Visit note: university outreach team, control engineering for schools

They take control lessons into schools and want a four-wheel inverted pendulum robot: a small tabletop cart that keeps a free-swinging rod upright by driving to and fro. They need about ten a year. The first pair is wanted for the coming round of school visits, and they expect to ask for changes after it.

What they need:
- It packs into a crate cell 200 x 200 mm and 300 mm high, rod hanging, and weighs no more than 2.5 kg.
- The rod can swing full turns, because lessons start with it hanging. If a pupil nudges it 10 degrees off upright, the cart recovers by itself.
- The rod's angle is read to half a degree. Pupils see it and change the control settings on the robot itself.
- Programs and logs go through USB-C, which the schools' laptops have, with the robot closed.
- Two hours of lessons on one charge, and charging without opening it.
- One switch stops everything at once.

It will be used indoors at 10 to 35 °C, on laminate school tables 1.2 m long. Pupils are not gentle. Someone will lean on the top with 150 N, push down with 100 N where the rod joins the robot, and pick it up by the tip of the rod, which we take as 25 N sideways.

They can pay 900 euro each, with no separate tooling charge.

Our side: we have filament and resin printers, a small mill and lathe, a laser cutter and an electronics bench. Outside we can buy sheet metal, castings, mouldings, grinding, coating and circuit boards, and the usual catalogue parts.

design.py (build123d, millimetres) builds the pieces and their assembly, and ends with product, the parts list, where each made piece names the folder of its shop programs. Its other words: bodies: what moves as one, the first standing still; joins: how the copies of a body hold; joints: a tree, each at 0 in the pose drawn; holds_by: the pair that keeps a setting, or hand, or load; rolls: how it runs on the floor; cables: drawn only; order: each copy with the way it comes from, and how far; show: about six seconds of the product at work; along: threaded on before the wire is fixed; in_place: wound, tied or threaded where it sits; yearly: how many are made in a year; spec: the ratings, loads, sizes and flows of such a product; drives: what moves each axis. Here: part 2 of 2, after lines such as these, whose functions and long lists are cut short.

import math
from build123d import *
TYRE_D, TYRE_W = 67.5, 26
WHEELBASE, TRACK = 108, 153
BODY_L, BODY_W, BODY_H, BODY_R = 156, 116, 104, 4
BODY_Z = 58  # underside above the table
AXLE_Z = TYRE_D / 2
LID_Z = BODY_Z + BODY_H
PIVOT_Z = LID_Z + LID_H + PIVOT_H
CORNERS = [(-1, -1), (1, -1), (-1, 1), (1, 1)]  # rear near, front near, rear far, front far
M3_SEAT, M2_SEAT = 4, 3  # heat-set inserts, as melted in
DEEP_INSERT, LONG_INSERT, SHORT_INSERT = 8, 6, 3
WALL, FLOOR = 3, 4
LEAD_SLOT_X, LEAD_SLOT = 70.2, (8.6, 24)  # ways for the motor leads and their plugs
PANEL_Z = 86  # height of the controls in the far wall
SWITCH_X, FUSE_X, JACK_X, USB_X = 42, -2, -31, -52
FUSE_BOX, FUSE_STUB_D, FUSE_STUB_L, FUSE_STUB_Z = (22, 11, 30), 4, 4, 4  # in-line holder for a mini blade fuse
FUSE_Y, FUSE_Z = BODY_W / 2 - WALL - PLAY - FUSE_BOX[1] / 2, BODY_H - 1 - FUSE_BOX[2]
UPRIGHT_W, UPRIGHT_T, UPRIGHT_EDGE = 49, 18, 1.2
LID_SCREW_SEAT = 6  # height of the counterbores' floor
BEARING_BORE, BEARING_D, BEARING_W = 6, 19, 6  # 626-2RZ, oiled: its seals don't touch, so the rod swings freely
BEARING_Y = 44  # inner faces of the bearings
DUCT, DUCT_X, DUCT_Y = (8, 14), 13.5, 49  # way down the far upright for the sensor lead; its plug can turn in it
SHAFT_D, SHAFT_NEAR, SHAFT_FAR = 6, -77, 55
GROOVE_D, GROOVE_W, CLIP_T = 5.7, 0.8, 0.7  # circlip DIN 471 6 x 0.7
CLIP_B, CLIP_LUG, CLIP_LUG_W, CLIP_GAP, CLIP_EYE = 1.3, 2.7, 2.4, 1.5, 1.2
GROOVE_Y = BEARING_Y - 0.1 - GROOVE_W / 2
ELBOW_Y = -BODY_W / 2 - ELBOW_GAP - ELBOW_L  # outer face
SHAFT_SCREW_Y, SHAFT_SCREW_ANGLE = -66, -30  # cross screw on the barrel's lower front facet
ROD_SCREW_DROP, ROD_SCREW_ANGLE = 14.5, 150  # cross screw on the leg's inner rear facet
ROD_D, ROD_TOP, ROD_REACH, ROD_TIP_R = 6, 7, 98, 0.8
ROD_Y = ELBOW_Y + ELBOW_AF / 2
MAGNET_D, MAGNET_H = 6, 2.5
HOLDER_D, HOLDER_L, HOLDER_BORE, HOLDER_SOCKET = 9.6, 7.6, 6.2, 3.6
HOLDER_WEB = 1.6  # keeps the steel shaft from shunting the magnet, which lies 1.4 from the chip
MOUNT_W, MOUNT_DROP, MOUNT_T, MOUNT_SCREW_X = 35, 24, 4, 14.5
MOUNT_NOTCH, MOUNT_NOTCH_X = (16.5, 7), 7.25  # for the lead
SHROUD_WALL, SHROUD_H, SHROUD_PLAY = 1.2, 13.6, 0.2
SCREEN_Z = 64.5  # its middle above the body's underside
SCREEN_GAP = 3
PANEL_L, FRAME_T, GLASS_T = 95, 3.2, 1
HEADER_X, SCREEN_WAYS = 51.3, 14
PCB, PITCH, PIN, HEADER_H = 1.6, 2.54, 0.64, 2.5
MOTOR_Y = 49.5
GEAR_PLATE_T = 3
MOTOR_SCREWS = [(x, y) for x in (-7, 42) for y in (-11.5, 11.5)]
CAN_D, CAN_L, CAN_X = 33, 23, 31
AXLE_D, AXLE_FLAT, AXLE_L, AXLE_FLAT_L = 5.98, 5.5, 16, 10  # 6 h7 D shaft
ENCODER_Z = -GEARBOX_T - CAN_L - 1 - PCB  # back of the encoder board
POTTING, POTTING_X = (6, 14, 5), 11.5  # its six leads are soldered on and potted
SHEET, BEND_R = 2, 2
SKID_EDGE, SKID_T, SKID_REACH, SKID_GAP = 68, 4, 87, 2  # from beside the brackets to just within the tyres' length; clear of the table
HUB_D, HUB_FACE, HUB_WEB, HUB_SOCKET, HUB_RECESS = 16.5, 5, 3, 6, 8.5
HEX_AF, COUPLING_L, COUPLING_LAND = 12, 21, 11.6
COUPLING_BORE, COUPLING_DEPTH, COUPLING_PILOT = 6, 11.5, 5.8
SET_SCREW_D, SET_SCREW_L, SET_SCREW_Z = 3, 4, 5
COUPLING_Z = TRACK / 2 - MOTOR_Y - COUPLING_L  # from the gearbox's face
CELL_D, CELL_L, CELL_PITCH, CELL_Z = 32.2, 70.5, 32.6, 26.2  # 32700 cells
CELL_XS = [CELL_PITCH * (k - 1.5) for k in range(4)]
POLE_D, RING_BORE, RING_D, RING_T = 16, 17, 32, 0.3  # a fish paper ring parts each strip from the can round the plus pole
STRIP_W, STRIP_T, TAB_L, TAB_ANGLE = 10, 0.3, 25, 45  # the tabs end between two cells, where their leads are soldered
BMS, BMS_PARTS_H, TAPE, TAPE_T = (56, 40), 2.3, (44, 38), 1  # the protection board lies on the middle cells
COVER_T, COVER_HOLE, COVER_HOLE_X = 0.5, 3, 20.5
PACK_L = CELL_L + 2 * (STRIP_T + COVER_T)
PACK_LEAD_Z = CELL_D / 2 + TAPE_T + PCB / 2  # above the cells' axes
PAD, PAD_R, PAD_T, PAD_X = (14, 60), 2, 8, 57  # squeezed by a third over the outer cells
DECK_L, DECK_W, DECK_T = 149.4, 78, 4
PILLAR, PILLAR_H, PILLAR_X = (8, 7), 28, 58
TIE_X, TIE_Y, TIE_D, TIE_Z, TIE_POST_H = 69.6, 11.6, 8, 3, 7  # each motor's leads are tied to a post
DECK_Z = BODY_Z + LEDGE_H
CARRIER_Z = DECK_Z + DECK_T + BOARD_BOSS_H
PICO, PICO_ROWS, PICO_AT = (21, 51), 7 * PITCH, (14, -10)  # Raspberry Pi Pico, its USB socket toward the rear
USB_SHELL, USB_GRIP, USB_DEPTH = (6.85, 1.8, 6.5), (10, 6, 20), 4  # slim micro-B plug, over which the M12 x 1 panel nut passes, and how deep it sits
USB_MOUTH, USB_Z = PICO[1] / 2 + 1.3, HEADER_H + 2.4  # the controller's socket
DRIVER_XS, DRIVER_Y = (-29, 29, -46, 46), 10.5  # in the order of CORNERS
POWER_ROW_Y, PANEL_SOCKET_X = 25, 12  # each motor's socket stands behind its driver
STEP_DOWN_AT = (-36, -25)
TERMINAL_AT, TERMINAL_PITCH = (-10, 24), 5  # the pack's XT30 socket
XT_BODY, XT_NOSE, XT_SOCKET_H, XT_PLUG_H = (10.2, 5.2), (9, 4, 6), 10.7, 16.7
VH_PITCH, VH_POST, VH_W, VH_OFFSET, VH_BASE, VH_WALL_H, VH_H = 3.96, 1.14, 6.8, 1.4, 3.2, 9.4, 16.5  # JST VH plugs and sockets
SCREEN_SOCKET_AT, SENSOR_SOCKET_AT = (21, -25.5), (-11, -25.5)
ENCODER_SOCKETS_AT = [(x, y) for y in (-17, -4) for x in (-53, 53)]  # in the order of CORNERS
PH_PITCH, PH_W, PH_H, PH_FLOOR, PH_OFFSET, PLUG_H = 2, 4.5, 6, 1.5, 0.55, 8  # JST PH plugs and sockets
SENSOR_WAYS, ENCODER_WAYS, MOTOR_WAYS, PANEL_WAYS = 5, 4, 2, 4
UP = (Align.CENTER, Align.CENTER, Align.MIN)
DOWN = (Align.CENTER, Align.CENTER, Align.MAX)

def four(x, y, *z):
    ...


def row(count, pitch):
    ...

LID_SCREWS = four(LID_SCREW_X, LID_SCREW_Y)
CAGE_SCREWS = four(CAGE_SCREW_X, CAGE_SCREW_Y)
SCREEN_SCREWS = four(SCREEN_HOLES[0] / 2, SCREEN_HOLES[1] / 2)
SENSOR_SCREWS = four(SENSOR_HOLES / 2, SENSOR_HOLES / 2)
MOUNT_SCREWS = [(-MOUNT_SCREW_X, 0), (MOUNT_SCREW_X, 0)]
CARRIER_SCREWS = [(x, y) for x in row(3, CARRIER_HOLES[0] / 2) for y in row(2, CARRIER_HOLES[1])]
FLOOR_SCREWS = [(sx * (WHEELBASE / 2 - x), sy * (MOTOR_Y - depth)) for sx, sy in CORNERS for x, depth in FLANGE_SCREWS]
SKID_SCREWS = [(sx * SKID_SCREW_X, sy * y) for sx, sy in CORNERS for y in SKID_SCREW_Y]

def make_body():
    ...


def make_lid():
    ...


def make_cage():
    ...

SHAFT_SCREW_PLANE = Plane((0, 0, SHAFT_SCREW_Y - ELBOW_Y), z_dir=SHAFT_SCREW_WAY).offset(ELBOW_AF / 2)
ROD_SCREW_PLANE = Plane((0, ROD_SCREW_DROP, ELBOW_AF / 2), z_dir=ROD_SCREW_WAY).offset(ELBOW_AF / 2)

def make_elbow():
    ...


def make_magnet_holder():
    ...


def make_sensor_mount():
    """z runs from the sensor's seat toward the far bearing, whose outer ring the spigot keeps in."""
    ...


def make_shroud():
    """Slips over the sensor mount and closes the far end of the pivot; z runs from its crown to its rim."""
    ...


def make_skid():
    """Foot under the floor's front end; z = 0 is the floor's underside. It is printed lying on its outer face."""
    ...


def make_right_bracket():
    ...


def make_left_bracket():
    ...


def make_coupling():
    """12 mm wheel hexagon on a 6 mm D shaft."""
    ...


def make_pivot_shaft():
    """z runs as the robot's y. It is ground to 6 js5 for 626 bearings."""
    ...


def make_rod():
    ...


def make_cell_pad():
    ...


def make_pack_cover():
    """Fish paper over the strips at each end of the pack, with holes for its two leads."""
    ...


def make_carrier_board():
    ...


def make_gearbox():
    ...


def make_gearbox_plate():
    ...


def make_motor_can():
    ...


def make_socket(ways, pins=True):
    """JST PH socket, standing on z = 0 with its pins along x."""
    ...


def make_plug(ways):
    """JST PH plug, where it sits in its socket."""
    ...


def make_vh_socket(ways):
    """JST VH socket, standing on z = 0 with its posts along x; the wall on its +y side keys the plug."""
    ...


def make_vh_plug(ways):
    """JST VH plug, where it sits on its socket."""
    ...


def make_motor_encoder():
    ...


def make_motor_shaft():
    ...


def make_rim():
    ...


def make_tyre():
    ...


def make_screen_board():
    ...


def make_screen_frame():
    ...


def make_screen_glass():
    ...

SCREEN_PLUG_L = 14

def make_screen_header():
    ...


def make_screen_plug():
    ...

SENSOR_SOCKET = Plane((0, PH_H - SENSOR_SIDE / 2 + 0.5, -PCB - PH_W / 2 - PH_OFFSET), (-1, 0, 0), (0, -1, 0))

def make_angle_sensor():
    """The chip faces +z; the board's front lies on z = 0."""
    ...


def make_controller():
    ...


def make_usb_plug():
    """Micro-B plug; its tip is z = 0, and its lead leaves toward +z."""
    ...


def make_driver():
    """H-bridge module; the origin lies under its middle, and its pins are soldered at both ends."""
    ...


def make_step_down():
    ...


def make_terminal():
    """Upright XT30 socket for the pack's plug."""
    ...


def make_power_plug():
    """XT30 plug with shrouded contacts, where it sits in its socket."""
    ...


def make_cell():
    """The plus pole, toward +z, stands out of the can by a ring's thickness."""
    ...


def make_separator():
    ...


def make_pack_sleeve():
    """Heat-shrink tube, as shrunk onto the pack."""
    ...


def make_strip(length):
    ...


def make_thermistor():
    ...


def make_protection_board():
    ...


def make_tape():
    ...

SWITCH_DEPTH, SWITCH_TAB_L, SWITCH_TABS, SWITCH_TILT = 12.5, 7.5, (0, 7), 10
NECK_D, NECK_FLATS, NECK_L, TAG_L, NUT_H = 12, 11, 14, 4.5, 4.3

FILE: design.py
def make_switch():
    with BuildPart() as housing:
        Box(21, 15, 2, align=UP)
        fillet(housing.edges().filter_by(Axis.Z), 1)
        chamfer(housing.faces().sort_by(Axis.Z)[-1].edges(), 0.5)
        Box(18.9, 12.7, SWITCH_DEPTH, align=DOWN)
        with BuildSketch(Plane.XZ):  # snap wedges
            Polygon((9.4, -1.4), (10.15, -2.9), (9.4, -8), align=None)
            mirror(about=Plane.YZ)
        extrude(amount=2.9, both=True)
        with Locations((0, 0, -4.6)):  # well for the rocker
            Box(16.9, 11.3, 8, align=UP, mode=Mode.SUBTRACT)
        with Locations((0, 0, 1)):
            Cylinder(0.65, 12.2, rotation=(90, 0, 0), mode=Mode.SUBTRACT)
        with Locations(*[(x, 0, -SWITCH_DEPTH) for x in SWITCH_TABS]):
            Box(0.8, 4.8, SWITCH_TAB_L, align=DOWN)
    return housing.part


def make_rocker():
    r, top = 8.3, 1.3
    rise = r * math.tan(math.radians(SWITCH_TILT))
    with BuildPart() as rocker:
        with BuildSketch(Plane.XZ):
            Circle(r)
            Polygon((0, top), (-r, top + rise), (-r, -2), (r, -2), (r, top + rise), align=None, mode=Mode.INTERSECT)
        extrude(amount=5.5, both=True)
        Cylinder(0.6, 12.1, rotation=(90, 0, 0))
    return rocker.part


def make_jack():
    with BuildPart() as jack:
        Cylinder(NECK_D / 2, NECK_L, align=DOWN)
        Box(NECK_D, NECK_FLATS, 2 * NECK_L, mode=Mode.INTERSECT)
        Cylinder(6.9, 2, align=UP)
        chamfer(jack.edges().group_by(Axis.Z)[-1], 0.5)
        with Locations((0, 0, 2)):  # for a 5.5 x 2.5 barrel plug
            Hole(3.15, 10)
        with Locations((0, 0, 1)):
            Cylinder(1.22, 9, align=DOWN)
        with Locations((0, 0, -NECK_L), (0, -4, -NECK_L)):  # centre pin and sleeve
            Box(2.2, 0.4, TAG_L, align=DOWN)
    return jack.part


def make_usb_socket():
    """Panel end of the USB lead, with a USB-C mouth."""
    with BuildPart() as socket:
        Cylinder(NECK_D / 2, NECK_L, align=DOWN)
        Box(NECK_D, NECK_FLATS, 2 * NECK_L, mode=Mode.INTERSECT)
        Cylinder(6.9, 2, align=UP)
        chamfer(socket.edges().group_by(Axis.Z)[-1], 0.5)
        with BuildSketch(Plane.XY.offset(2)):
            SlotOverall(8.34, 2.56)
            Rectangle(6.7, 0.7, mode=Mode.SUBTRACT)
        extrude(amount=-6.2, mode=Mode.SUBTRACT)
        with Locations((0, 0, -NECK_L)):  # the lead's boot
            Cone(2.4, 3.5, TAG_L, align=DOWN)
    return socket.part


def make_fuse_holder():
    """Stands on z = 0; its cap pulls off upward, and a lead leaves at each end."""
    with BuildPart() as holder:
        with BuildSketch():
            RectangleRounded(*FUSE_BOX[:2], 2)
        extrude(amount=FUSE_BOX[2])
        fillet(holder.edges().group_by(Axis.Z)[-1], 1.5)
        with Locations((0, 0, FUSE_STUB_Z)):
            Cylinder(FUSE_STUB_D / 2, FUSE_BOX[0] + 2 * FUSE_STUB_L, rotation=(0, 90, 0))
    return holder.part


def make_cable_tie():
    """Cable tie 2.5 wide, drawn closed about y, with its head toward -x and -z."""
    r, width, t, head = TIE_D / 2, 2.5, 1, (5, 4.7, 3.6)
    with BuildPart() as tie:
        with Locations((-r - t / 2, 0, -r - head[2] / 2)):
            Box(*head)
        fillet(tie.edges().filter_by(Axis.Z), 1)
        with BuildSketch(Plane.XZ):
            Circle(r + t)
            Rectangle(r + t, r + t, align=Align.MAX)
            Circle(r, mode=Mode.SUBTRACT)
            Rectangle(r, r, align=Align.MAX, mode=Mode.SUBTRACT)
        extrude(amount=width / 2, both=True)
    return tie.part


def make_panel_nut():
    with BuildPart() as nut:
        with BuildSketch():
            RegularPolygon(7, 6, major_radius=False)
            Circle(NECK_D / 2, mode=Mode.SUBTRACT)
        extrude(amount=-NUT_H)
    return nut.part


# ======== Standard parts


def make_socket_screw(d, length):
    head, key = {2: (3.8, 1.5), 3: (5.5, 2.5)}[d]
    with BuildPart() as screw:
        Cylinder(head / 2, d, align=UP)
        Cylinder(d / 2, length, align=DOWN)
        chamfer([screw.edges().sort_by(Axis.Z)[k] for k in (0, -1)], 0.1 * d)
        with BuildSketch(Plane.XY.offset(d)):
            RegularPolygon(key / 2, 6, major_radius=False)
        extrude(amount=-0.55 * d, mode=Mode.SUBTRACT)
    return screw.part


def make_pan_screw(length):
    with BuildPart() as screw:
        Cylinder(2.8, 2.4, align=UP)
        fillet(screw.edges().sort_by(Axis.Z)[-1], 1.3)
        Cylinder(1.5, length, align=DOWN)
        chamfer(screw.edges().sort_by(Axis.Z)[0], 0.35)
        with BuildSketch(Plane.XY.offset(2.4)):
            Rectangle(2.8, 0.7)
            Rectangle(0.7, 2.8)
        extrude(amount=-1.4, mode=Mode.SUBTRACT)
    return screw.part


def make_set_screw():
    with BuildPart() as screw:
        Cylinder(SET_SCREW_D / 2, SET_SCREW_L, align=DOWN)
        chamfer(screw.edges().sort_by(Axis.Z)[0], 0.35)
        with BuildSketch():
            RegularPolygon(SET_SCREW_D / 4, 6, major_radius=False)
        extrude(amount=-1.5, mode=Mode.SUBTRACT)
    return screw.part


def make_ring(bore, outside, length, align=UP):
    """Inserts, spacers, insulating rings and bearing rings."""
    with BuildPart() as ring:
        Cylinder(outside / 2, length, align=align)
        Hole(bore / 2)
    return ring.part


def make_clip():
    """Sprung into its groove, with the gap toward -y."""
    inner, across = GROOVE_D / 2, (CLIP_GAP + CLIP_LUG_W) / 2
    down = math.sqrt((inner + CLIP_LUG - CLIP_EYE) ** 2 - across**2)
    with BuildPart() as clip:
        with BuildSketch() as flat:
            with Locations((0, 0.2 * CLIP_B)):
                Circle(inner + 0.8 * CLIP_B)
            with Locations((-across, -0.6 * inner), (across, -0.6 * inner)):
                Rectangle(CLIP_LUG_W, inner + CLIP_LUG, align=(Align.CENTER, Align.MAX))
            Circle(inner + CLIP_LUG, mode=Mode.INTERSECT)
            Circle(inner, mode=Mode.SUBTRACT)
            Rectangle(CLIP_GAP, inner + 2 * CLIP_LUG, align=(Align.CENTER, Align.MAX), mode=Mode.SUBTRACT)
            fillet(flat.vertices(), 0.15 * CLIP_B)
            with Locations((-across, -down), (across, -down)):
                Circle(CLIP_EYE / 2, mode=Mode.SUBTRACT)
        extrude(amount=CLIP_T)
    return clip.part


def make_magnet():
    with BuildPart() as magnet:
        Cylinder(MAGNET_D / 2, MAGNET_H, align=UP)
    return magnet.part


# ======== Places


def facing(origin, z, x=(1, 0, 0)):
    return Plane(origin, x, z).location


NEAR, FAR, BELOW = (0, -1, 0), (0, 1, 0), (0, 0, -1)
MOTORS = [facing((sx * WHEELBASE / 2, sy * MOTOR_Y, AXLE_Z), (0, sy, 0), (-sx, 0, 0)) for sx, sy in CORNERS]
WHEELS = [facing((sx * WHEELBASE / 2, sy * TRACK / 2, AXLE_Z), (0, sy, 0), (0, 0, 1)) for sx, sy in CORNERS]
PIVOT = facing((0, 0, PIVOT_Z), FAR)
ELBOW = PIVOT * Pos(0, 0, ELBOW_Y)
MOUNT = facing((0, BODY_W / 2 + MOUNT_T, PIVOT_Z), NEAR)
SCREEN = facing((0, -BODY_W / 2 - SCREEN_GAP, BODY_Z + SCREEN_Z), NEAR)
CARRIER_TOP = Pos(0, 0, CARRIER_Z + PCB)
CONTROLLER = CARRIER_TOP * Pos(*PICO_AT) * Rot(0, 0, 90)
USB_PLUG = CONTROLLER * facing((0, USB_MOUTH - USB_DEPTH, USB_Z), (0, 1, 0))
TERMINAL = CARRIER_TOP * Pos(*TERMINAL_AT) * Rot(0, 0, 90)
PANEL_SOCKET, *MOTOR_SOCKETS = [CARRIER_TOP * Pos(x, POWER_ROW_Y) for x in (PANEL_SOCKET_X, *DRIVER_XS)]
SCREEN_SOCKET, SENSOR_BOARD_SOCKET = [CARRIER_TOP * Pos(*at) for at in (SCREEN_SOCKET_AT, SENSOR_SOCKET_AT)]
ENCODER_SOCKETS = [CARRIER_TOP * Pos(*at) * Rot(0, 0, 90) for at in ENCODER_SOCKETS_AT]
SWITCH = facing((SWITCH_X, BODY_W / 2, BODY_Z + PANEL_Z), FAR, (0, 0, 1))
JACK, USB = [facing((x, BODY_W / 2, BODY_Z + PANEL_Z), FAR) for x in (JACK_X, USB_X)]
FUSE = Pos(FUSE_X, FUSE_Y, BODY_Z + FUSE_Z)
TIES = [Location((x, y, DECK_Z + DECK_T + TIE_Z), (0, 0, math.copysign(90, y) - 128)) * Rot(90, 0, 0) for x, y in four(TIE_X, TIE_Y)]
PACK_Z = BODY_Z + CELL_Z
BMS_Z = PACK_Z + CELL_D / 2 + TAPE_T
CELLS = [facing((x, 0, PACK_Z), way) for x, way in zip(CELL_XS, (NEAR, FAR, NEAR, FAR))]
TABS = [facing((x, CELL_L / 2, PACK_Z), FAR) * Rot(0, 0, turn) * Pos((TAB_L - STRIP_W) / 2, 0) for x, turn in zip(CELL_XS[::3], (-TAB_ANGLE, 180 + TAB_ANGLE))]
PACK = facing((0, 0, PACK_Z), NEAR)
THERMISTOR = Location((CELL_XS[2], 8, PACK_Z), (0, 50, 0)) * Pos(0, 0, CELL_D / 2)

if __name__ == "__main__":
    gearbox, gearbox_plate, motor_can, motor_encoder, motor_shaft = make_gearbox(), make_gearbox_plate(), make_motor_can(), make_motor_encoder(), make_motor_shaft()
    right_bracket, left_bracket, skid, coupling, rim, tyre = make_right_bracket(), make_left_bracket(), make_skid(), make_coupling(), make_rim(), make_tyre()
    m3x10, m3x12, m2x5, set_screw = make_socket_screw(3, 10), make_socket_screw(3, 12), make_socket_screw(2, 5), make_set_screw()
    pan5, pan8, pan10 = make_pan_screw(5), make_pan_screw(8), make_pan_screw(10)
    deep_insert, long_insert, short_insert = make_ring(3, M3_SEAT, DEEP_INSERT, DOWN), make_ring(3, M3_SEAT, LONG_INSERT, DOWN), make_ring(2, M2_SEAT, SHORT_INSERT, DOWN)
    inner_ring, outer_ring, spacer, clip = make_ring(BEARING_BORE, 10.2, BEARING_W), make_ring(10.7, BEARING_D, BEARING_W), make_ring(3.2, 6, SCREEN_GAP), make_clip()
    cell, link, tab, pad, driver, tie = make_cell(), make_strip(CELL_PITCH + STRIP_W), make_strip(TAB_L), make_cell_pad(), make_driver(), make_cable_tie()
    pole_ring, separator, cover, panel_nut = make_ring(RING_BORE, RING_D, RING_T, DOWN), make_separator(), make_pack_cover(), make_panel_nut()
    motor_plug, motor_socket = make_vh_plug(MOTOR_WAYS), make_vh_socket(MOTOR_WAYS)
    sensor_plug, encoder_plug, encoder_socket = make_plug(SENSOR_WAYS), make_plug(ENCODER_WAYS), make_socket(ENCODER_WAYS)
    bearings = [PIVOT * Pos(0, 0, y) for y in (-BEARING_Y - BEARING_W, BEARING_Y)]
    assembly = Compound(children=[
        Pos(0, 0, BODY_Z) * make_body(),  # Body-1
        Pos(0, 0, LID_Z) * make_lid(),  # Lid-1
        *[Pos(x, y, LID_Z) * long_insert for x, y in LID_SCREWS],  # Lid insert
        *[Pos(x, y, LID_Z + LID_SCREW_SEAT) * m3x12 for x, y in LID_SCREWS],  # Lid screw
        # Wheel drives
        *[MOTORS[k] * right_bracket for k in (0, 3)],  # Right bracket
        *[MOTORS[k] * left_bracket for k in (1, 2)],  # Left bracket
        *[facing((x, y, BODY_Z), BELOW) * deep_insert for x, y in FLOOR_SCREWS + SKID_SCREWS],  # Floor insert
        *[facing((x, y, BODY_Z - SHEET), BELOW) * m3x10 for x, y in FLOOR_SCREWS],  # Bracket screw
        *[Location((0, 0, BODY_Z), (0, 0, turn)) * skid for turn in (0, 180)],  # Skid
        *[facing((x, y, BODY_Z - SKID_T), BELOW) * m3x12 for x, y in SKID_SCREWS],  # Skid screw
        *[motor * gearbox for motor in MOTORS],  # Gearbox
        *[motor * gearbox_plate for motor in MOTORS],  # Gearbox plate
        *[motor * motor_can for motor in MOTORS],  # Motor
        *[motor * motor_encoder for motor in MOTORS],  # Motor encoder
        *[motor * motor_shaft for motor in MOTORS],  # Motor shaft
        *[motor * Pos(x, y, SHEET) * pan5 for motor in MOTORS for x, y in MOTOR_SCREWS],  # Motor screw
        *[motor * Location((0, 0, COUPLING_Z), (0, 0, 90)) * coupling for motor in MOTORS],  # Coupling
        *[motor * facing((3 - AXLE_FLAT - SET_SCREW_L, 0, COUPLING_Z + SET_SCREW_Z), (-1, 0, 0), (0, 0, 1)) * set_screw for motor in MOTORS],  # Set screw
        *[wheel * rim for wheel in WHEELS],  # Rim
        *[wheel * tyre for wheel in WHEELS],  # Tyre
        *[wheel * Pos(0, 0, HUB_WEB) * pan8 for wheel in WHEELS],  # Wheel screw
        # Pendulum
        *[place * outer_ring for place in bearings],  # Bearing outer ring
        *[place * inner_ring for place in bearings],  # Bearing inner ring
        PIVOT * Rot(0, 0, -SHAFT_SCREW_ANGLE) * make_pivot_shaft(),  # Pivot shaft-1
        *[PIVOT * Pos(0, 0, y - CLIP_T / 2) * clip for y in (-GROOVE_Y, GROOVE_Y)],  # Circlip
        ELBOW * make_elbow(),  # Elbow-1
        Location((0, ROD_Y, PIVOT_Z - ROD_TOP), (0, 0, ROD_SCREW_ANGLE)) * make_rod(),  # Rod-1
        *[ELBOW * plane.location * pan8 for plane in (SHAFT_SCREW_PLANE, ROD_SCREW_PLANE)],  # Cross screw
        PIVOT * Pos(0, 0, SHAFT_FAR + HOLDER_WEB) * make_magnet(),  # Magnet-1
        PIVOT * Pos(0, 0, SHAFT_FAR - HOLDER_SOCKET) * make_magnet_holder(),  # Magnet holder-1
        MOUNT * make_sensor_mount(),  # Sensor mount-1
        *[facing((x, BODY_W / 2, PIVOT_Z), FAR) * long_insert for x, _ in MOUNT_SCREWS],  # Mount insert
        *[MOUNT * facing((x, y, 0), BELOW) * m3x10 for x, y in MOUNT_SCREWS],  # Mount screw
        MOUNT * make_angle_sensor(),  # Angle sensor-1
        *[MOUNT * facing((x, y, 0), BELOW) * short_insert for x, y in SENSOR_SCREWS],  # Sensor insert
        *[MOUNT * facing((x, y, -PCB), BELOW) * m2x5 for x, y in SENSOR_SCREWS],  # Sensor screw
        *[place * sensor_plug for place in (MOUNT * SENSOR_SOCKET.location, SENSOR_BOARD_SOCKET)],  # Sensor plug
        MOUNT * Pos(0, 0, MOUNT_T - SHROUD_H) * make_shroud(),  # Shroud-1
        # Screen
        SCREEN * make_screen_board(),  # Screen board-1
        SCREEN * Pos(0, 0, PCB) * make_screen_frame(),  # Screen frame-1
        SCREEN * Pos(0, 0, PCB + FRAME_T) * make_screen_glass(),  # Screen glass-1
        SCREEN * Pos(HEADER_X, 0, 0) * make_screen_header(),  # Screen header-1
        SCREEN * Pos(HEADER_X, 0, -HEADER_H) * make_screen_plug(),  # Screen plug-1
        *[SCREEN * Pos(x, y, -SCREEN_GAP) * long_insert for x, y in SCREEN_SCREWS],  # Screen insert
        *[SCREEN * Pos(x, y, -SCREEN_GAP) * spacer for x, y in SCREEN_SCREWS],  # Screen spacer
        *[SCREEN * Pos(x, y, PCB) * pan10 for x, y in SCREEN_SCREWS],  # Screen screw
        # Battery: four cells in series, minus at the rear and plus at the front of the far side
        *[place * cell for place in CELLS],  # Cell
        *[Pos(x, 0, PACK_Z) * separator for x in row(3, CELL_PITCH)],  # Separator
        *[place * Pos(0, 0, CELL_L / 2) * pole_ring for place in CELLS],  # Pole ring
        *[facing((x, way[1] * CELL_L / 2, PACK_Z), way) * link for x, way in zip(row(3, CELL_PITCH), (NEAR, FAR, NEAR))],  # Cell link
        *[place * tab for place in TABS],  # Cell tab
        THERMISTOR * make_thermistor(),  # Thermistor-1
        Pos(0, 0, BMS_Z - TAPE_T) * make_tape(),  # Tape-1
        Pos(0, 0, BMS_Z) * make_protection_board(),  # Protection board-1
        *[PACK * Pos(0, 0, z) * cover for z in (PACK_L / 2 - COVER_T, -PACK_L / 2)],  # Pack cover
        PACK * make_pack_sleeve(),  # Pack sleeve-1
        *[Pos(x, 0, DECK_Z - PAD_T) * pad for x in (-PAD_X, PAD_X)],  # Cell pad
        # Cage and carrier board
        Pos(0, 0, DECK_Z) * make_cage(),  # Cage-1
        *[Pos(x, y, DECK_Z) * long_insert for x, y in CAGE_SCREWS],  # Cage insert
        *[Pos(x, y, DECK_Z + DECK_T) * m3x10 for x, y in CAGE_SCREWS],  # Cage screw
        *[place * tie for place in TIES],  # Cable tie
        CARRIER_TOP * Pos(0, 0, -PCB) * make_carrier_board(),  # Carrier board-1
        *[CARRIER_TOP * Pos(x, y, -PCB) * short_insert for x, y in CARRIER_SCREWS],  # Carrier insert
        *[CARRIER_TOP * Pos(x, y, 0) * m2x5 for x, y in CARRIER_SCREWS],  # Carrier screw
        CONTROLLER * make_controller(),  # Controller-1
        USB_PLUG * make_usb_plug(),  # USB plug-1
        *[CARRIER_TOP * Pos(x, DRIVER_Y) * driver for x in DRIVER_XS],  # Motor driver
        *[place * motor_socket for place in MOTOR_SOCKETS],  # Motor socket
        *[place * motor_plug for place in MOTOR_SOCKETS],  # Motor plug
        CARRIER_TOP * Pos(*STEP_DOWN_AT) * make_step_down(),  # Step-down module-1
        TERMINAL * make_terminal(),  # Power terminal-1
        TERMINAL * make_power_plug(),  # Power plug-1
        PANEL_SOCKET * make_vh_socket(PANEL_WAYS),  # Panel socket-1
        PANEL_SOCKET * make_vh_plug(PANEL_WAYS),  # Panel plug-1
        SCREEN_SOCKET * make_socket(SCREEN_WAYS),  # Display socket-1
        SCREEN_SOCKET * make_plug(SCREEN_WAYS),  # Display plug-1
        SENSOR_BOARD_SOCKET * make_socket(SENSOR_WAYS),  # Sensor socket-1
        *[place * encoder_socket for place in ENCODER_SOCKETS],  # Encoder socket
        *[place * encoder_plug for place in ENCODER_SOCKETS],  # Encoder plug
        # Far wall
        SWITCH * make_switch(),  # Power switch-1
        SWITCH * Location((0, 0, 1), (0, -SWITCH_TILT, 0)) * make_rocker(),  # Rocker-1
        FUSE * make_fuse_holder(),  # Fuse holder-1
        JACK * make_jack(),  # Charge socket-1
        USB * make_usb_socket(),  # USB socket-1
        *[place * Pos(0, 0, -WALL) * panel_nut for place in (JACK, USB)],  # Panel nut
    ])


# ======== Leads

POWER_D, CHARGE_D, MOTOR_WIRE_D, BALANCE_D, ENCODER_LEAD_D, SENSOR_WIRE_D, SCREEN_LEAD_D, USB_LEAD_D = 2.2, 1.8, 1.4, 1.1, 2.2, 1, 4.2, 3.5
RED, BLACK, WHITE, GREY = "red plastic", "black plastic", "white plastic", "grey plastic"


def lead(d, finish, *corners):
    """A lead on the chassis along these corners, each rounded to a little over three diameters."""
    points = [Vector(*c) for c in corners]
    ways = [(b - a).normalized() for a, b in zip(points, points[1:])]
    through = [(points[0], ways[0])]
    for corner, before, after in zip(points[1:], ways, ways[1:]):
        tangent = 3.2 * d * math.tan(math.radians(before.get_angle(after)) / 2)
        through += [(corner - before * tangent, before), (corner + after * tangent, after)]
    through.append((points[-1], ways[-1]))
    return {"d": d, "finish": finish, "through": [["chassis", [round(v, 2) for v in p], [round(v, 3) for v in way]] for p, way in through]}


def spot(place, x=0, y=0, z=0):
    return tuple((place * Pos(x, y, z)).position)


def plug_top(place, along=0):
    return spot(place, along, -PH_OFFSET, PLUG_H)


def at(point, x=None, y=None, z=None):
    return tuple(old if new is None else new for new, old in zip((x, y, z), point))


def motor_leads(k):
    """Two wires from a motor to the plug behind its driver, and its encoder's four-core lead."""
    sx, sy = CORNERS[k]
    x0, y0, z0 = spot(MOTORS[k], CAN_X - POTTING_X - POTTING[0] / 2, 0, ENCODER_Z - 2.8)
    leads = []
    for n, (finish, pole) in enumerate(zip((RED, WHITE), row(MOTOR_WAYS, VH_PITCH))):
        x, low = sx * (LEAD_SLOT_X - 2.8 + 1.6 * n), z0 + 5 - 2 * n
        end = spot(MOTOR_SOCKETS[k], sx * pole, 0, VH_H)
        high = end[2] + 5 + 2 * n
        aside = [(sx * PILLAR_X, DRIVER_Y + 2, high)] if sy < 0 else []
        leads.append(lead(MOTOR_WIRE_D, finish, (x0, y0, low), (x, y0, low), (x, y0, high), *aside, at(end, z=high), end))
    x, high, end = sx * (LEAD_SLOT_X + 1), LID_Z - 14, plug_top(ENCODER_SOCKETS[k])
    return [*leads, lead(ENCODER_LEAD_D, BLACK, (x0, y0, z0 - 2), (x, y0, z0 - 2), (x, y0, high), at(end, z=high), end)]


def pack_leads():
    """Inside the sleeve, to the protection board's edges: minus, plus, three balance taps and the thermistor."""
    z, side, end, low = PACK_Z + PACK_LEAD_Z, BMS[0] / 2, CELL_L / 2, PACK_Z + STRIP_W / 2 - 0.5
    bead = spot(THERMISTOR, 0, -3, 1.2)
    leads = [lead(BALANCE_D, WHITE, (0, end, low), (0, end - 4, low), (0, end - 4, z), (0, BMS[1] / 2, z)),
             lead(BALANCE_D, GREY, bead, at(bead, y=1), (CELL_PITCH + 2, -7, z), (side, -7, z))]
    for way, finish, place in zip((-1, 1), (BLACK, RED), TABS):
        start, x = spot(place, TAB_L / 2 - 1.5), way * CELL_PITCH
        leads += [lead(POWER_D, finish, start, at(start, y=27), at(start, y=14, z=z), (way * side, 14, z)),
                  lead(BALANCE_D, WHITE, (x, -end, low), (x, 4 - end, low), (x, 4 - end, z), (x, -16, z), (way * side, -16, z))]
    return leads


def power_leads():
    """The pack's lead, with the fuse in it, and the leads of switch and charge socket; each set ends in one plug."""
    plus_pad, minus_pad = [(x, BMS[1] / 2, PACK_Z + PACK_LEAD_Z) for x in (COVER_HOLE_X, -COVER_HOLE_X)]
    fuse_out, fuse_in = [spot(FUSE, x, 0, FUSE_STUB_Z) for x in row(2, FUSE_BOX[0] + 2 * FUSE_STUB_L)]
    plus, minus = [spot(TERMINAL, x, 0, XT_PLUG_H) for x in row(2, TERMINAL_PITCH)]
    pin, sleeve = [spot(JACK, 0, y, -NECK_L - TAG_L) for y in (0, -4)]
    switch_out, switch_in = [spot(SWITCH, x, 0, -SWITCH_DEPTH - SWITCH_TAB_L) for x in SWITCH_TABS]
    feed, charge_plus, charge_minus, switched = [spot(PANEL_SOCKET, x, 0, VH_H) for x in row(PANEL_WAYS, VH_PITCH)]
    riser, turn, high, lane = DECK_W / 2 + 4.5, fuse_out[0] - 7.2, plus[2] + 7.2, switch_in[1] - 7.2
    return [
        lead(POWER_D, RED, plus_pad, at(plus_pad, y=FUSE_Y), at(fuse_in, x=COVER_HOLE_X), fuse_in),
        lead(POWER_D, RED, fuse_out, at(fuse_out, x=turn), at(plus, x=turn, z=high), at(plus, z=high), plus),
        lead(POWER_D, BLACK, minus_pad, at(minus_pad, y=riser), at(minus_pad, y=riser, z=high), at(minus, z=high), minus),
        # Push-on receptacles at the switch
        lead(POWER_D, RED, switch_in, at(switch_in, y=lane), at(feed, z=switch_in[2]), feed),
        lead(POWER_D, RED, switch_out, at(switch_out, y=lane), at(switched, z=switch_out[2]), switched),
        # Charge socket: ahead of the switch, behind the fuse
        lead(CHARGE_D, RED, pin, at(pin, y=lane + 2), at(pin, x=0, y=lane + 5), at(charge_plus, z=pin[2]), charge_plus),
        lead(CHARGE_D, BLACK, sleeve, at(sleeve, y=lane + 2), at(sleeve, x=6, y=lane + 5), at(charge_minus, z=sleeve[2]), charge_minus),
    ]


def signal_leads():
    """The angle sensor's five wires, whose loop under the lid is their slack, the screen's lead and the USB lead."""
    slack_z, high = LID_Z - 5, LID_Z - 10
    leads = []
    for way, finish in zip(row(SENSOR_WAYS, PH_PITCH), (RED, BLACK, WHITE, GREY, WHITE)):
        start, end = plug_top(MOUNT * SENSOR_SOCKET.location, way), plug_top(SENSOR_BOARD_SOCKET, way)
        step = 0.6 * way
        x, y, z, low = DUCT_X - 1, DUCT_Y + step, PIVOT_Z - MOUNT_DROP + MOUNT_NOTCH[1] / 2 - step, slack_z - step
        leads.append(lead(SENSOR_WIRE_D, finish, start, at(start, z=z), (x, BODY_W / 2 + 2, z), (x, y, z), (x, y, low), (x, 36, low), (x + 30, 0, low), at(end, z=high - step), end))
    start, end = spot(SCREEN, HEADER_X, 0, -HEADER_H - SCREEN_PLUG_L), plug_top(SCREEN_SOCKET)
    riser = at(start, y=start[1] + 15)
    leads.append(lead(SCREEN_LEAD_D, GREY, start, riser, at(riser, z=high), at(end, z=high), end))
    start, end = spot(USB, z=-NECK_L - TAG_L), spot(USB_PLUG, z=USB_SHELL[2] + USB_GRIP[2])
    x = end[0] - 11.4
    return [*leads, lead(USB_LEAD_D, BLACK, start, at(start, y=28), at(start, x=x, y=4), at(end, x=x), end)]


# ======== Product

GEARMOTOR = "520 L-type gear motor 12 V, 40:1 spur gearbox, 300 rpm, 0.4 N m, stall 4 A, with Hall encoder and soldered leads"
WHEEL = "robot wheel 67.5 x 26 with rubber tyre, 12 mm hexagon"
TOUCHSCREEN = "4 inch SPI TFT touchscreen module 480 x 320, capacitive, 3.3 V 0.5 W"
ROCKER_SWITCH = "snap-in on-off rocker switch KCD1, single pole, 10 A"
USB_LEAD = "USB extension lead 0.1 m, USB-C panel socket M12 to slim micro-B plug, grip 10 wide and 6 thick, 2 A"
PRINT, FISH_PAPER = "#1c222d plastic", "green card"
WHEEL_NAMES = ["rear near wheel", "front near wheel", "rear far wheel", "front far wheel"]
BRACKETS = ["Right bracket-1", "Left bracket-1", "Left bracket-2", "Right bracket-2"]
MODULES = ["Controller-1", "Step-down module-1", "Power terminal-1", "Panel socket-1", "Display socket-1", "Sensor socket-1",
           *[f"{part}-{n}" for part in ("Motor driver", "Motor socket", "Encoder socket") for n in range(1, 5)]]
STRIPS = [("Cell link-1", 1, 2), ("Cell link-2", 2, 3), ("Cell link-3", 3, 4), ("Cell tab-1", 1), ("Cell tab-2", 4)]


def copies(name, count, first=1):
    return [f"{name}-{n}" for n in range(first, first + count)]


def thread(d, pitch, start, end, male=False):
    return {"male": male, "d": d, "pitch": pitch, "from": list(start), "to": list(end)}


def bought(name, material, finish, grams, **more):
    return {"bought": name, "material": material, "finish": finish, "grams": grams, **more}


def put(names, way, travel):
    return {"put": [names] if isinstance(names, str) else names, "from": [round(v, 4) for v in way], "travel": travel}


def drive_steps(k):
    (sx, sy), n = CORNERS[k], k + 1
    return [
        {"group": f"drive {n}", "steps": [
            {"put": [BRACKETS[k]]},
            put([f"{part}-{n}" for part in ("Gearbox", "Gearbox plate", "Motor", "Motor encoder", "Motor shaft")], (0, -sy, 0), 60),
            put(copies("Motor screw", 4, 4 * k + 1), (0, sy, 0), 20),
            put(f"Coupling-{n}", (0, sy, 0), 20),
            put(f"Set screw-{n}", (sx, 0, 0), 15),
        ]},
        put(f"@drive {n}", BELOW, 50),
        put(copies("Bracket screw", 4, 4 * k + 1), BELOW, 50),
    ]


def wheel_steps(k):
    way, n = (0, CORNERS[k][1], 0), k + 1
    return [put([f"Rim-{n}", f"Tyre-{n}"], way, 30), put(f"Wheel screw-{n}", way, 25)]


ABOVE = (0, 0, 1)

product = {
    "name": "Four-wheel inverted pendulum robot",
    "yearly": 10,
    "pieces": {
        "Body": {"folder": "body", "material": "PLA", "finish": PRINT},
        "Lid": {"folder": "lid", "material": "PLA", "finish": PRINT},
        "Cage": {"folder": "cage", "material": "PLA", "finish": PRINT},
        "Elbow": {"folder": "elbow", "material": "PLA", "finish": PRINT},
        "Magnet holder": {"folder": "magnet_holder", "material": "PLA", "finish": PRINT},
        "Sensor mount": {"folder": "sensor_mount", "material": "PLA", "finish": PRINT},
        "Shroud": {"folder": "shroud", "material": "PLA", "finish": PRINT},
        "Skid": {"folder": "skid", "material": "PLA", "finish": PRINT},
        "Right bracket": {"folder": "right_bracket", "material": "aluminium 5052-H32", "finish": "#1d1d1e paint"},
        "Left bracket": {"folder": "left_bracket", "material": "aluminium 5052-H32", "finish": "#1d1d1e paint"},
        "Coupling": {"folder": "coupling", "material": "brass C360", "finish": "brass", "threads": [
            thread(3, 0.5, (0, 0, COUPLING_L), (0, 0, COUPLING_DEPTH + 1.5)), thread(SET_SCREW_D, 0.5, (0, HEX_AF / 2, SET_SCREW_Z), (0, 2.6, SET_SCREW_Z))]},
        "Pivot shaft": {"folder": "pivot_shaft", "material": "alloy steel 42CrMo4", "finish": "blackened steel", "threads": [thread(3, 0.5, (3, 0, SHAFT_SCREW_Y), (-3, 0, SHAFT_SCREW_Y))]},
        "Rod": {"folder": "rod", "material": "stainless steel 303", "finish": "stainless steel", "threads": [thread(3, 0.5, (3, 0, ROD_TOP - ROD_SCREW_DROP), (-3, 0, ROD_TOP - ROD_SCREW_DROP))]},
        "Cell pad": {"folder": "cell_pad", "material": "foam", "finish": "black foam"},
        "Pack cover": {"folder": "pack_cover", "material": "card", "finish": FISH_PAPER},  # self-adhesive fish paper
        "Carrier board": {"folder": "carrier_board", "material": "FR4", "finish": "green plastic"},
        "Gearbox": bought(GEARMOTOR, "steel", "#34352f paint", 42),
        "Gearbox plate": bought(GEARMOTOR, "steel", "zinc steel", 20, threads=[thread(3, 0.5, (x, y, 0), (x, y, -GEAR_PLATE_T)) for x, y in MOTOR_SCREWS]),
        "Motor": bought(GEARMOTOR, "steel", "zinc steel", 62),
        "Motor encoder": bought(GEARMOTOR, "FR4", "#16301f plastic", 5),
        "Motor shaft": bought(GEARMOTOR, "steel", "steel", 6),
        "Rim": bought(WHEEL, "ABS", "#0a78d2 plastic", 12),
        "Tyre": bought(WHEEL, "rubber", "black rubber", 22),
        "Screen board": bought(TOUCHSCREEN, "FR4", "#17181c plastic", 20),
        "Screen frame": bought(TOUCHSCREEN, "stainless steel", "stainless steel", 24),
        "Screen glass": bought(TOUCHSCREEN, "glass", "#45443e plastic", 14),  # glass over the dark panel
        "Screen header": bought(TOUCHSCREEN, "brass", "tin", 1),
        "Screen plug": bought("crimp plug 1 x 14, 2.54 mm pitch, blanked way as key", "PA66", BLACK, 2),
        "Angle sensor": bought("AS5600 magnetic angle sensor module, 12 bit, I2C, 3.3 V", "FR4", WHITE, 2.5),
        "Magnet": bought("neodymium disc magnet 6 x 2.5, magnetised across", "neodymium", "nickel", 0.5),
        "Controller": bought("Raspberry Pi Pico controller module with pin headers, 3.3 V", "FR4", "#1d7a3c plastic", 6),
        "Motor driver": bought("DRV8256E H-bridge motor driver module, 4.5 to 48 V, 1.9 A lasting, 6.4 A peak, with adjustable current limit", "FR4", "#1b3f94 plastic", 2),

        "Step-down module": bought("step-down converter module R-78E3.3-1.0, 3.3 V 1 A", "PBT", BLACK, 2),
        "Power terminal": bought("XT30UPB-M board socket, 2 ways, 15 A", "PA66", "yellow plastic", 1),
        "Power plug": bought("XT30U-F plug, 2 ways, 15 A", "PA66", "yellow plastic", 1),
        "Panel socket": bought("JST VH socket, 4 ways, 10 A", "PA66", WHITE, 1.3),
        "Panel plug": bought("JST VH plug, 4 ways, 10 A", "PA66", WHITE, 1.6),
        "Display socket": bought("JST PH socket, 14 ways, 2 A", "PA66", WHITE, 0.8),
        "Display plug": bought("JST PH plug, 14 ways, 2 A", "PA66", WHITE, 0.8),
        "Sensor socket": bought("JST PH socket, 5 ways, 2 A", "PA66", WHITE, 0.3),
        "Sensor plug": bought("JST PH plug, 5 ways, 2 A", "PA66", WHITE, 0.3),
        "Encoder socket": bought("JST PH socket, 4 ways, 2 A", "PA66", WHITE, 0.3),
        "Encoder plug": bought("JST PH plug, 4 ways, 2 A", "PA66", WHITE, 0.3),
        "Motor socket": bought("JST VH socket, 2 ways, 10 A", "PA66", WHITE, 0.7),
        "Motor plug": bought("JST VH plug, 2 ways, 10 A", "PA66", WHITE, 0.8),
        "USB socket": bought(USB_LEAD, "PA66", BLACK, 3, threads=[thread(NECK_D, 1, (0, 0, -NECK_L), (0, 0, 0), male=True)]),
        "USB plug": bought(USB_LEAD, "PVC", BLACK, 3),
        "Cell": bought("LiFePO4 cell 32700, 3.2 V, 6 Ah", "steel", "#3a6fb5 plastic", 140),
        "Cell link": bought("nickel cell strip 10 x 0.3 x 42.6", "nickel", "nickel", 1.1),
        "Cell tab": bought("nickel cell strip 10 x 0.3 x 25", "nickel", "nickel", 0.7),
        "Pole ring": bought("fish paper insulating ring 32 x 17 x 0.3, self-adhesive", "card", FISH_PAPER, 0.2),
        "Separator": bought("double-sided insulating tape 8 x 0.4, 56 long", "card", FISH_PAPER, 0.2),
        "Pack sleeve": bought("PVC heat-shrink sleeve, 170 wide laid flat, 72 long", "PVC", "#2f6fd0 plastic", 4.5),
        "Thermistor": bought("NTC thermistor 10 k, epoxy bead", "epoxy", BLACK, 0.1),
        "Protection board": bought("battery protection board (BMS) 4S LiFePO4 12.8 V 30 A, with balancing", "FR4", "#1d5a34 plastic", 12),
        "Tape": bought("double-sided foam tape, 1 mm", "foam", "grey foam", 0.5),
        "Power switch": bought(ROCKER_SWITCH, "PA66", BLACK, 3),
        "Rocker": bought(ROCKER_SWITCH, "PA66", RED, 1),
        "Fuse holder": bought("in-line fuse holder with cap and mini blade fuse, 7.5 A 32 V", "PVC", BLACK, 8),
        "Charge socket": bought("charge socket DC-022 for a 5.5 x 2.5 barrel plug, 5 A", "PA66", BLACK, 2.6, threads=[thread(NECK_D, 1, (0, 0, -NECK_L), (0, 0, 0), male=True)]),
        "Panel nut": bought("panel nut M12 x 1", "brass", "nickel", 2, threads=[thread(NECK_D, 1, (0, 0, -NUT_H), (0, 0, 0))]),
        "Cable tie": bought("cable tie 2.5 wide, nylon, 80 N", "PA66", BLACK, 0.1, flexible=True),
        "Screen spacer": bought("round spacer M3 x 3, bore 3.2, outside 6, nylon", "PA66", BLACK, 0.1),
        "Bearing outer ring": {"bought": "BEARING 626", "finish": "black rubber"},  # 626-2RZ: a steel ring with its black seals
        "Bearing inner ring": {"bought": "BEARING 626"},
        "Circlip": bought("shaft circlip DIN 471 6 x 0.7, groove 5.7 x 0.8", "spring steel", "blackened steel", 0.143, flexible=True),
        "Floor insert": {"bought": "INSERT M3x8"},
        **{f"{place} insert": {"bought": "INSERT M3x6"} for place in ("Lid", "Cage", "Screen", "Mount")},
        **{f"{place} insert": {"bought": "INSERT M2x3"} for place in ("Sensor", "Carrier")},
        # Bracket, skid, motor, wheel, cross and set screws are bought with a nylon locking patch
        **{f"{place} screw": {"bought": "ISO4762 M3x10", "finish": "blackened steel"} for place in ("Bracket", "Cage", "Mount")},
        **{f"{place} screw": {"bought": "ISO4762 M2x5", "finish": "blackened steel"} for place in ("Sensor", "Carrier")},
        **{f"{place} screw": {"bought": "ISO7045 M3x8", "finish": "zinc steel"} for place in ("Wheel", "Cross")},
        **{f"{place} screw": {"bought": "ISO4762 M3x12", "finish": "blackened steel"} for place in ("Lid", "Skid")},
        "Motor screw": {"bought": "ISO7045 M3x5", "finish": "zinc steel"},
        "Screen screw": {"bought": "ISO7045 M3x10", "finish": "zinc steel"},
        "Set screw": {"bought": "ISO4026 M3x4"},
    },
    "bodies": {
        "chassis": ["Body-1"],
        **{name: [f"{part}-{k + 1}" for part in ("Motor shaft", "Coupling", "Set screw", "Rim", "Tyre", "Wheel screw")] for k, name in enumerate(WHEEL_NAMES)},
        "pendulum": ["Pivot shaft-1", "Elbow-1", "Rod-1", "Magnet-1", "Magnet holder-1", *copies("Cross screw", 2), *copies("Circlip", 2), *copies("Bearing inner ring", 2)],
        "rocker": ["Rocker-1"],
    },
    "joins": [
        # The knurled inserts are melted in with a hot tip, not pressed cold
        *[[insert, "Body-1", "press"] for insert in copies("Floor insert", 24) + copies("Lid insert", 4) + copies("Cage insert", 4) + copies("Screen insert", 4)],
        *[[name, "Lid-1", "press"] for name in copies("Mount insert", 2)],
        *[[name, "Sensor mount-1", "press"] for name in copies("Sensor insert", 4)],
        *[[insert, "Cage-1", "press"] for insert in copies("Carrier insert", 6)],
        # The bearings are pressed onto the shaft by their inner rings, up to the circlips; their outer rings float between shoulder and spigot
        *[[ring, "Pivot shaft-1", "press"] for ring in copies("Bearing inner ring", 2)],
        *[[clip, "Pivot shaft-1", "snap"] for clip in copies("Circlip", 2)],
        ["Shroud-1", "Sensor mount-1", "snap"],
        ["Magnet holder-1", "Pivot shaft-1", "glue"],
        ["Magnet-1", "Magnet holder-1", "glue"],
        *[[strip, f"Cell-{n}", "weld"] for strip, *cells in STRIPS for n in cells],
        ["Thermistor-1", "Cell-3", "glue"],
        *[[f"Pole ring-{n}", f"Cell-{n}", "glue"] for n in range(1, 5)],
        *[[f"Separator-{n}", f"Cell-{n + side}", "glue"] for n in range(1, 4) for side in (0, 1)],
        *[["Tape-1", name, "glue"] for name in ("Cell-2", "Cell-3", "Protection board-1")],
        *[[f"Pack cover-{1 if n % 2 else 2}", f"Cell link-{n}", "glue"] for n in range(1, 4)],
        *[["Pack sleeve-1", cover, "press"] for cover in copies("Pack cover", 2)],  # shrunk on with hot air
        *[[name, "Cage-1", "glue"] for name in copies("Cell pad", 2)],  # self-adhesive
        *[[module, "Carrier board-1", "solder"] for module in MODULES],
        # The keyed plugs hold by their sprung contacts and pull off by hand
        *[[f"{part} plug-{n}", f"{part} socket-{n}", "press"] for part in ("Motor", "Encoder") for n in range(1, 5)],
        ["Power plug-1", "Power terminal-1", "press"],
        ["Panel plug-1", "Panel socket-1", "press"],
        ["USB plug-1", "Controller-1", "press"],
        ["Sensor plug-1", "Angle sensor-1", "press"],
        ["Sensor plug-2", "Sensor socket-1", "press"],
        ["Display plug-1", "Display socket-1", "press"],
        ["Screen plug-1", "Screen header-1", "press"],
        ["Power switch-1", "Body-1", "snap"],
        ["Fuse holder-1", "Body-1", "rests"],
        *[[tie, "Cage-1", "tie"] for tie in copies("Cable tie", 4)],
    ],
    "joints": [
        *[{"name": name, "type": "hinge", "on": "chassis", "moves": name, "at": spot(WHEELS[k]), "axis": FAR} for k, name in enumerate(WHEEL_NAMES)],
        # Nothing holds the pendulum: it swings freely, moved by its weight and the cart's acceleration
        {"name": "pendulum", "type": "hinge", "on": "chassis", "moves": "pendulum", "at": [0, 0, PIVOT_Z], "axis": FAR, "holds_by": "load"},
        {"name": "power", "type": "hinge", "on": "chassis", "moves": "rocker", "at": spot(SWITCH, z=1), "axis": [1, 0, 0], "range": [0, 2 * SWITCH_TILT]},
    ],
    # Rated and peak are the gearmotor's, at 1.6 A and 4 A; each motor has a bridge, a plug and wires of its own that bear both.
    # The carrier's trimmer sets the four bridges' current limit, from 0 to 4.3 A. It is set to 0.4 A, or 0.1 N m a wheel:
    # the wheels then push or brake with 12 N in all, and it takes 12.5 N to lift an axle at 2.0 kg, or 14 N at 2.3 kg.
    "drives": [{"joint": name, "by": [f"Gearbox-{k + 1}", f"Motor shaft-{k + 1}"], "rated": 0.4, "peak": 1.0, "speed": 1800} for k, name in enumerate(WHEEL_NAMES)],
    "rolls": {"along": [1, 0, 0], "wheels": [[name, f"Tyre-{k + 1}"] for k, name in enumerate(WHEEL_NAMES)]},
    # Rails and what they feed:
    #   12.8 V: four LiFePO4 cells > protection board > 7.5 A fuse > XT30 plug > carrier > panel plug > rocker switch > carrier, in 18 AWG.
    #     It carries 2 A as the trimmer is set and 6.7 A at rated torque; should all four motors stall at the full limit, their 16 A opens the fuse.
    #     The switch is the stop: it cuts all drivers and the logic. The 14.6 V 2 A charge socket joins between fuse and switch, in 20 AWG.
    #     Behind the switch, a 15 V suppressor diode on the carrier takes what braking motors feed back once the pack is cut off.
    #   Drivers 1 to 4 (GPIO 16 to 19) > VH plug > one motor each, by two 22 AWG wires. A driver loses 0.4 W at rated torque.
    #     They run in locked anti-phase with fast decay at the limit, so the limit holds in braking and reversing too.
    #     There are no brakes: GPIO 22 wakes the drivers, and asleep they let the wheels coast.
    #   3.3 V, 1 A: step-down module > screen, angle sensor and wheel encoders, and through the P-MOSFET > controller.
    #   Angle sensor: five wires, to the rail and I2C0 (GPIO 0, 1).
    #   Screen: fourteen-core lead; touch on I2C1 (GPIO 2, 3) and GPIO 4, 5; display on SPI1 (GPIO 8 to 11) and GPIO 6, 7, 28.
    #   Wheel encoders 1 to 4: a four-core lead each, to GPIO 26 and 27, 12 and 13, 20 and 21, 14 and 15.
    #   5 V and data: USB socket in the far wall > controller, for programs and logs with the lid on.
    "cables": [*[cable for k in range(4) for cable in motor_leads(k)], *pack_leads(), *power_leads(), *signal_leads()],
    "order": [
        {"put": ["Body-1"]},
        put(copies("Floor insert", 24), BELOW, 15),
        put(copies("Lid insert", 4), ABOVE, 15),
        put(copies("Cage insert", 4), ABOVE, 70),
        put(copies("Screen insert", 4), NEAR, 15),
        *[step for k in range(4) for step in drive_steps(k)],
        put(copies("Skid", 2), BELOW, 60),
        put(copies("Skid screw", 8), BELOW, 50),
        put(["Power switch-1", "Rocker-1"], FAR, 25),
        put("USB socket-1", FAR, 25),
        put("Panel nut-2", NEAR, 20),
        put("Charge socket-1", FAR, 25),
        put("Panel nut-1", NEAR, 20),
        # The pack is finished on the bench, with its protection board, fuse and plug
        {"group": "pack", "steps": [
            {"put": ["Cell-1"]},
            *[put(name, (1, 0, 0), 10) for n in range(1, 4) for name in (f"Separator-{n}", f"Cell-{n + 1}")],
            put(["Pole ring-1", "Pole ring-3"], NEAR, 10),
            put(["Pole ring-2", "Pole ring-4"], FAR, 10),
            put(["Cell link-1", "Cell link-3"], NEAR, 10),
            put(["Cell link-2", *copies("Cell tab", 2)], FAR, 10),
            put(["Thermistor-1", "Tape-1"], ABOVE, 10),
            put("Protection board-1", ABOVE, 10),
            put("Pack cover-1", NEAR, 10),
            put("Pack cover-2", FAR, 10),
            put("Pack sleeve-1", NEAR, 80),
        ]},
        put("@pack", ABOVE, 105),
        {"group": "cage", "steps": [
            {"put": ["Cage-1"]},
            put(copies("Carrier insert", 6), ABOVE, 30),
            put(copies("Cell pad", 2), BELOW, 10),
        ]},
        put("@cage", ABOVE, 75),
        put(copies("Cage screw", 4), ABOVE, 70),
        {"put": copies("Cable tie", 4), "in_place": "tied"},
        {"group": "carrier", "steps": [{"put": ["Carrier board-1"]}, put(MODULES, ABOVE, 20)]},
        put("@carrier", ABOVE, 60),
        put(copies("Carrier screw", 6), ABOVE, 60),
        {"put": ["USB plug-1"], "path": [[-USB_DEPTH - 1, 0, 0], [0, 0, 55]]},
        put([*copies("Motor plug", 4), *copies("Encoder plug", 4), "Panel plug-1"], ABOVE, 55),
        put("Fuse holder-1", ABOVE, 40),
        {"group": "screen", "steps": [
            {"put": ["Screen board-1", "Screen frame-1", "Screen glass-1", "Screen header-1"]},
            put("Screen plug-1", FAR, 15),
        ]},
        put(copies("Screen spacer", 4), NEAR, 10),
        put("@screen", NEAR, 25),
        put(copies("Screen screw", 4), NEAR, 20),
        put("Display plug-1", ABOVE, 55),
        {"group": "lid", "steps": [
            {"put": ["Lid-1"]},
            put(copies("Mount insert", 2), FAR, 15),
            {"group": "shaft", "steps": [
                {"put": ["Pivot shaft-1"]},
                put("Circlip-1", NEAR, 40),
                put("Circlip-2", FAR, 20),
                put(["Bearing outer ring-1", "Bearing inner ring-1"], NEAR, 40),
                put(["Bearing outer ring-2", "Bearing inner ring-2"], FAR, 20),
            ]},
            put("@shaft", FAR, 140),
            put("Magnet holder-1", FAR, 15),
            put("Magnet-1", FAR, 10),
            {"group": "sensor", "steps": [
                {"put": ["Sensor mount-1"]},
                put(copies("Sensor insert", 4), FAR, 10),
                put("Angle sensor-1", FAR, 10),
                put(copies("Sensor screw", 4), FAR, 15),
                put("Sensor plug-1", BELOW, 25),
            ]},
            put("@sensor", FAR, 20),  # its lead goes ahead, free plug first, down the duct
            put(copies("Mount screw", 2), FAR, 20),
            put("Shroud-1", FAR, 20),
            {"group": "arm", "steps": [
                {"put": ["Elbow-1"]},
                put("Rod-1", BELOW, 25),
                put("Cross screw-2", (ELBOW * ROD_SCREW_PLANE.location).z_axis.direction, 15),
            ]},
            put("@arm", NEAR, 25),
            put("Cross screw-1", (ELBOW * SHAFT_SCREW_PLANE.location).z_axis.direction, 15),
        ]},
        put(["Sensor plug-2", "Power plug-1"], ABOVE, 55),
        put("@lid", ABOVE, 40),
        put(copies("Lid screw", 4), ABOVE, 30),
        *[step for k in range(4) for step in wheel_steps(k)],
    ],
    "show": [
        {"move": {"power": 2 * SWITCH_TILT}, "seconds": 0.3},
        {"move": {"roll": 70, "pendulum": 45}, "seconds": 0.7},
        {"move": {"roll": -70, "pendulum": -95}, "seconds": 0.9},
        {"move": {"roll": 110, "pendulum": 192}, "seconds": 1.4},
        {"move": {"roll": 170, "pendulum": 172}, "seconds": 0.8},
        {"move": {"roll": 60, "pendulum": 185}, "seconds": 0.9},
        {"move": {"roll": 100, "pendulum": 180}, "seconds": 1},
    ],
    "spec": {
        "size": [WHEELBASE + TYRE_D, TRACK + TYRE_W, PIVOT_Z + UPRIGHT_W / 2],
        "grams": 2000,
        "volts": 12.8,
        "run_hours": 2,
        # A pupil leans on the lid, pushes the elbow and lifts the robot by its rod
        "loads": [{"on": "Lid-1", "newtons": 150, "way": [0, 0, -1]}, {"on": "Elbow-1", "newtons": 100, "way": [0, 0, -1]},
                  {"on": "Rod-1", "newtons": 25, "way": [0, -1, 0], "at": [0, ROD_Y, PIVOT_Z - ROD_REACH]}],
    },
}
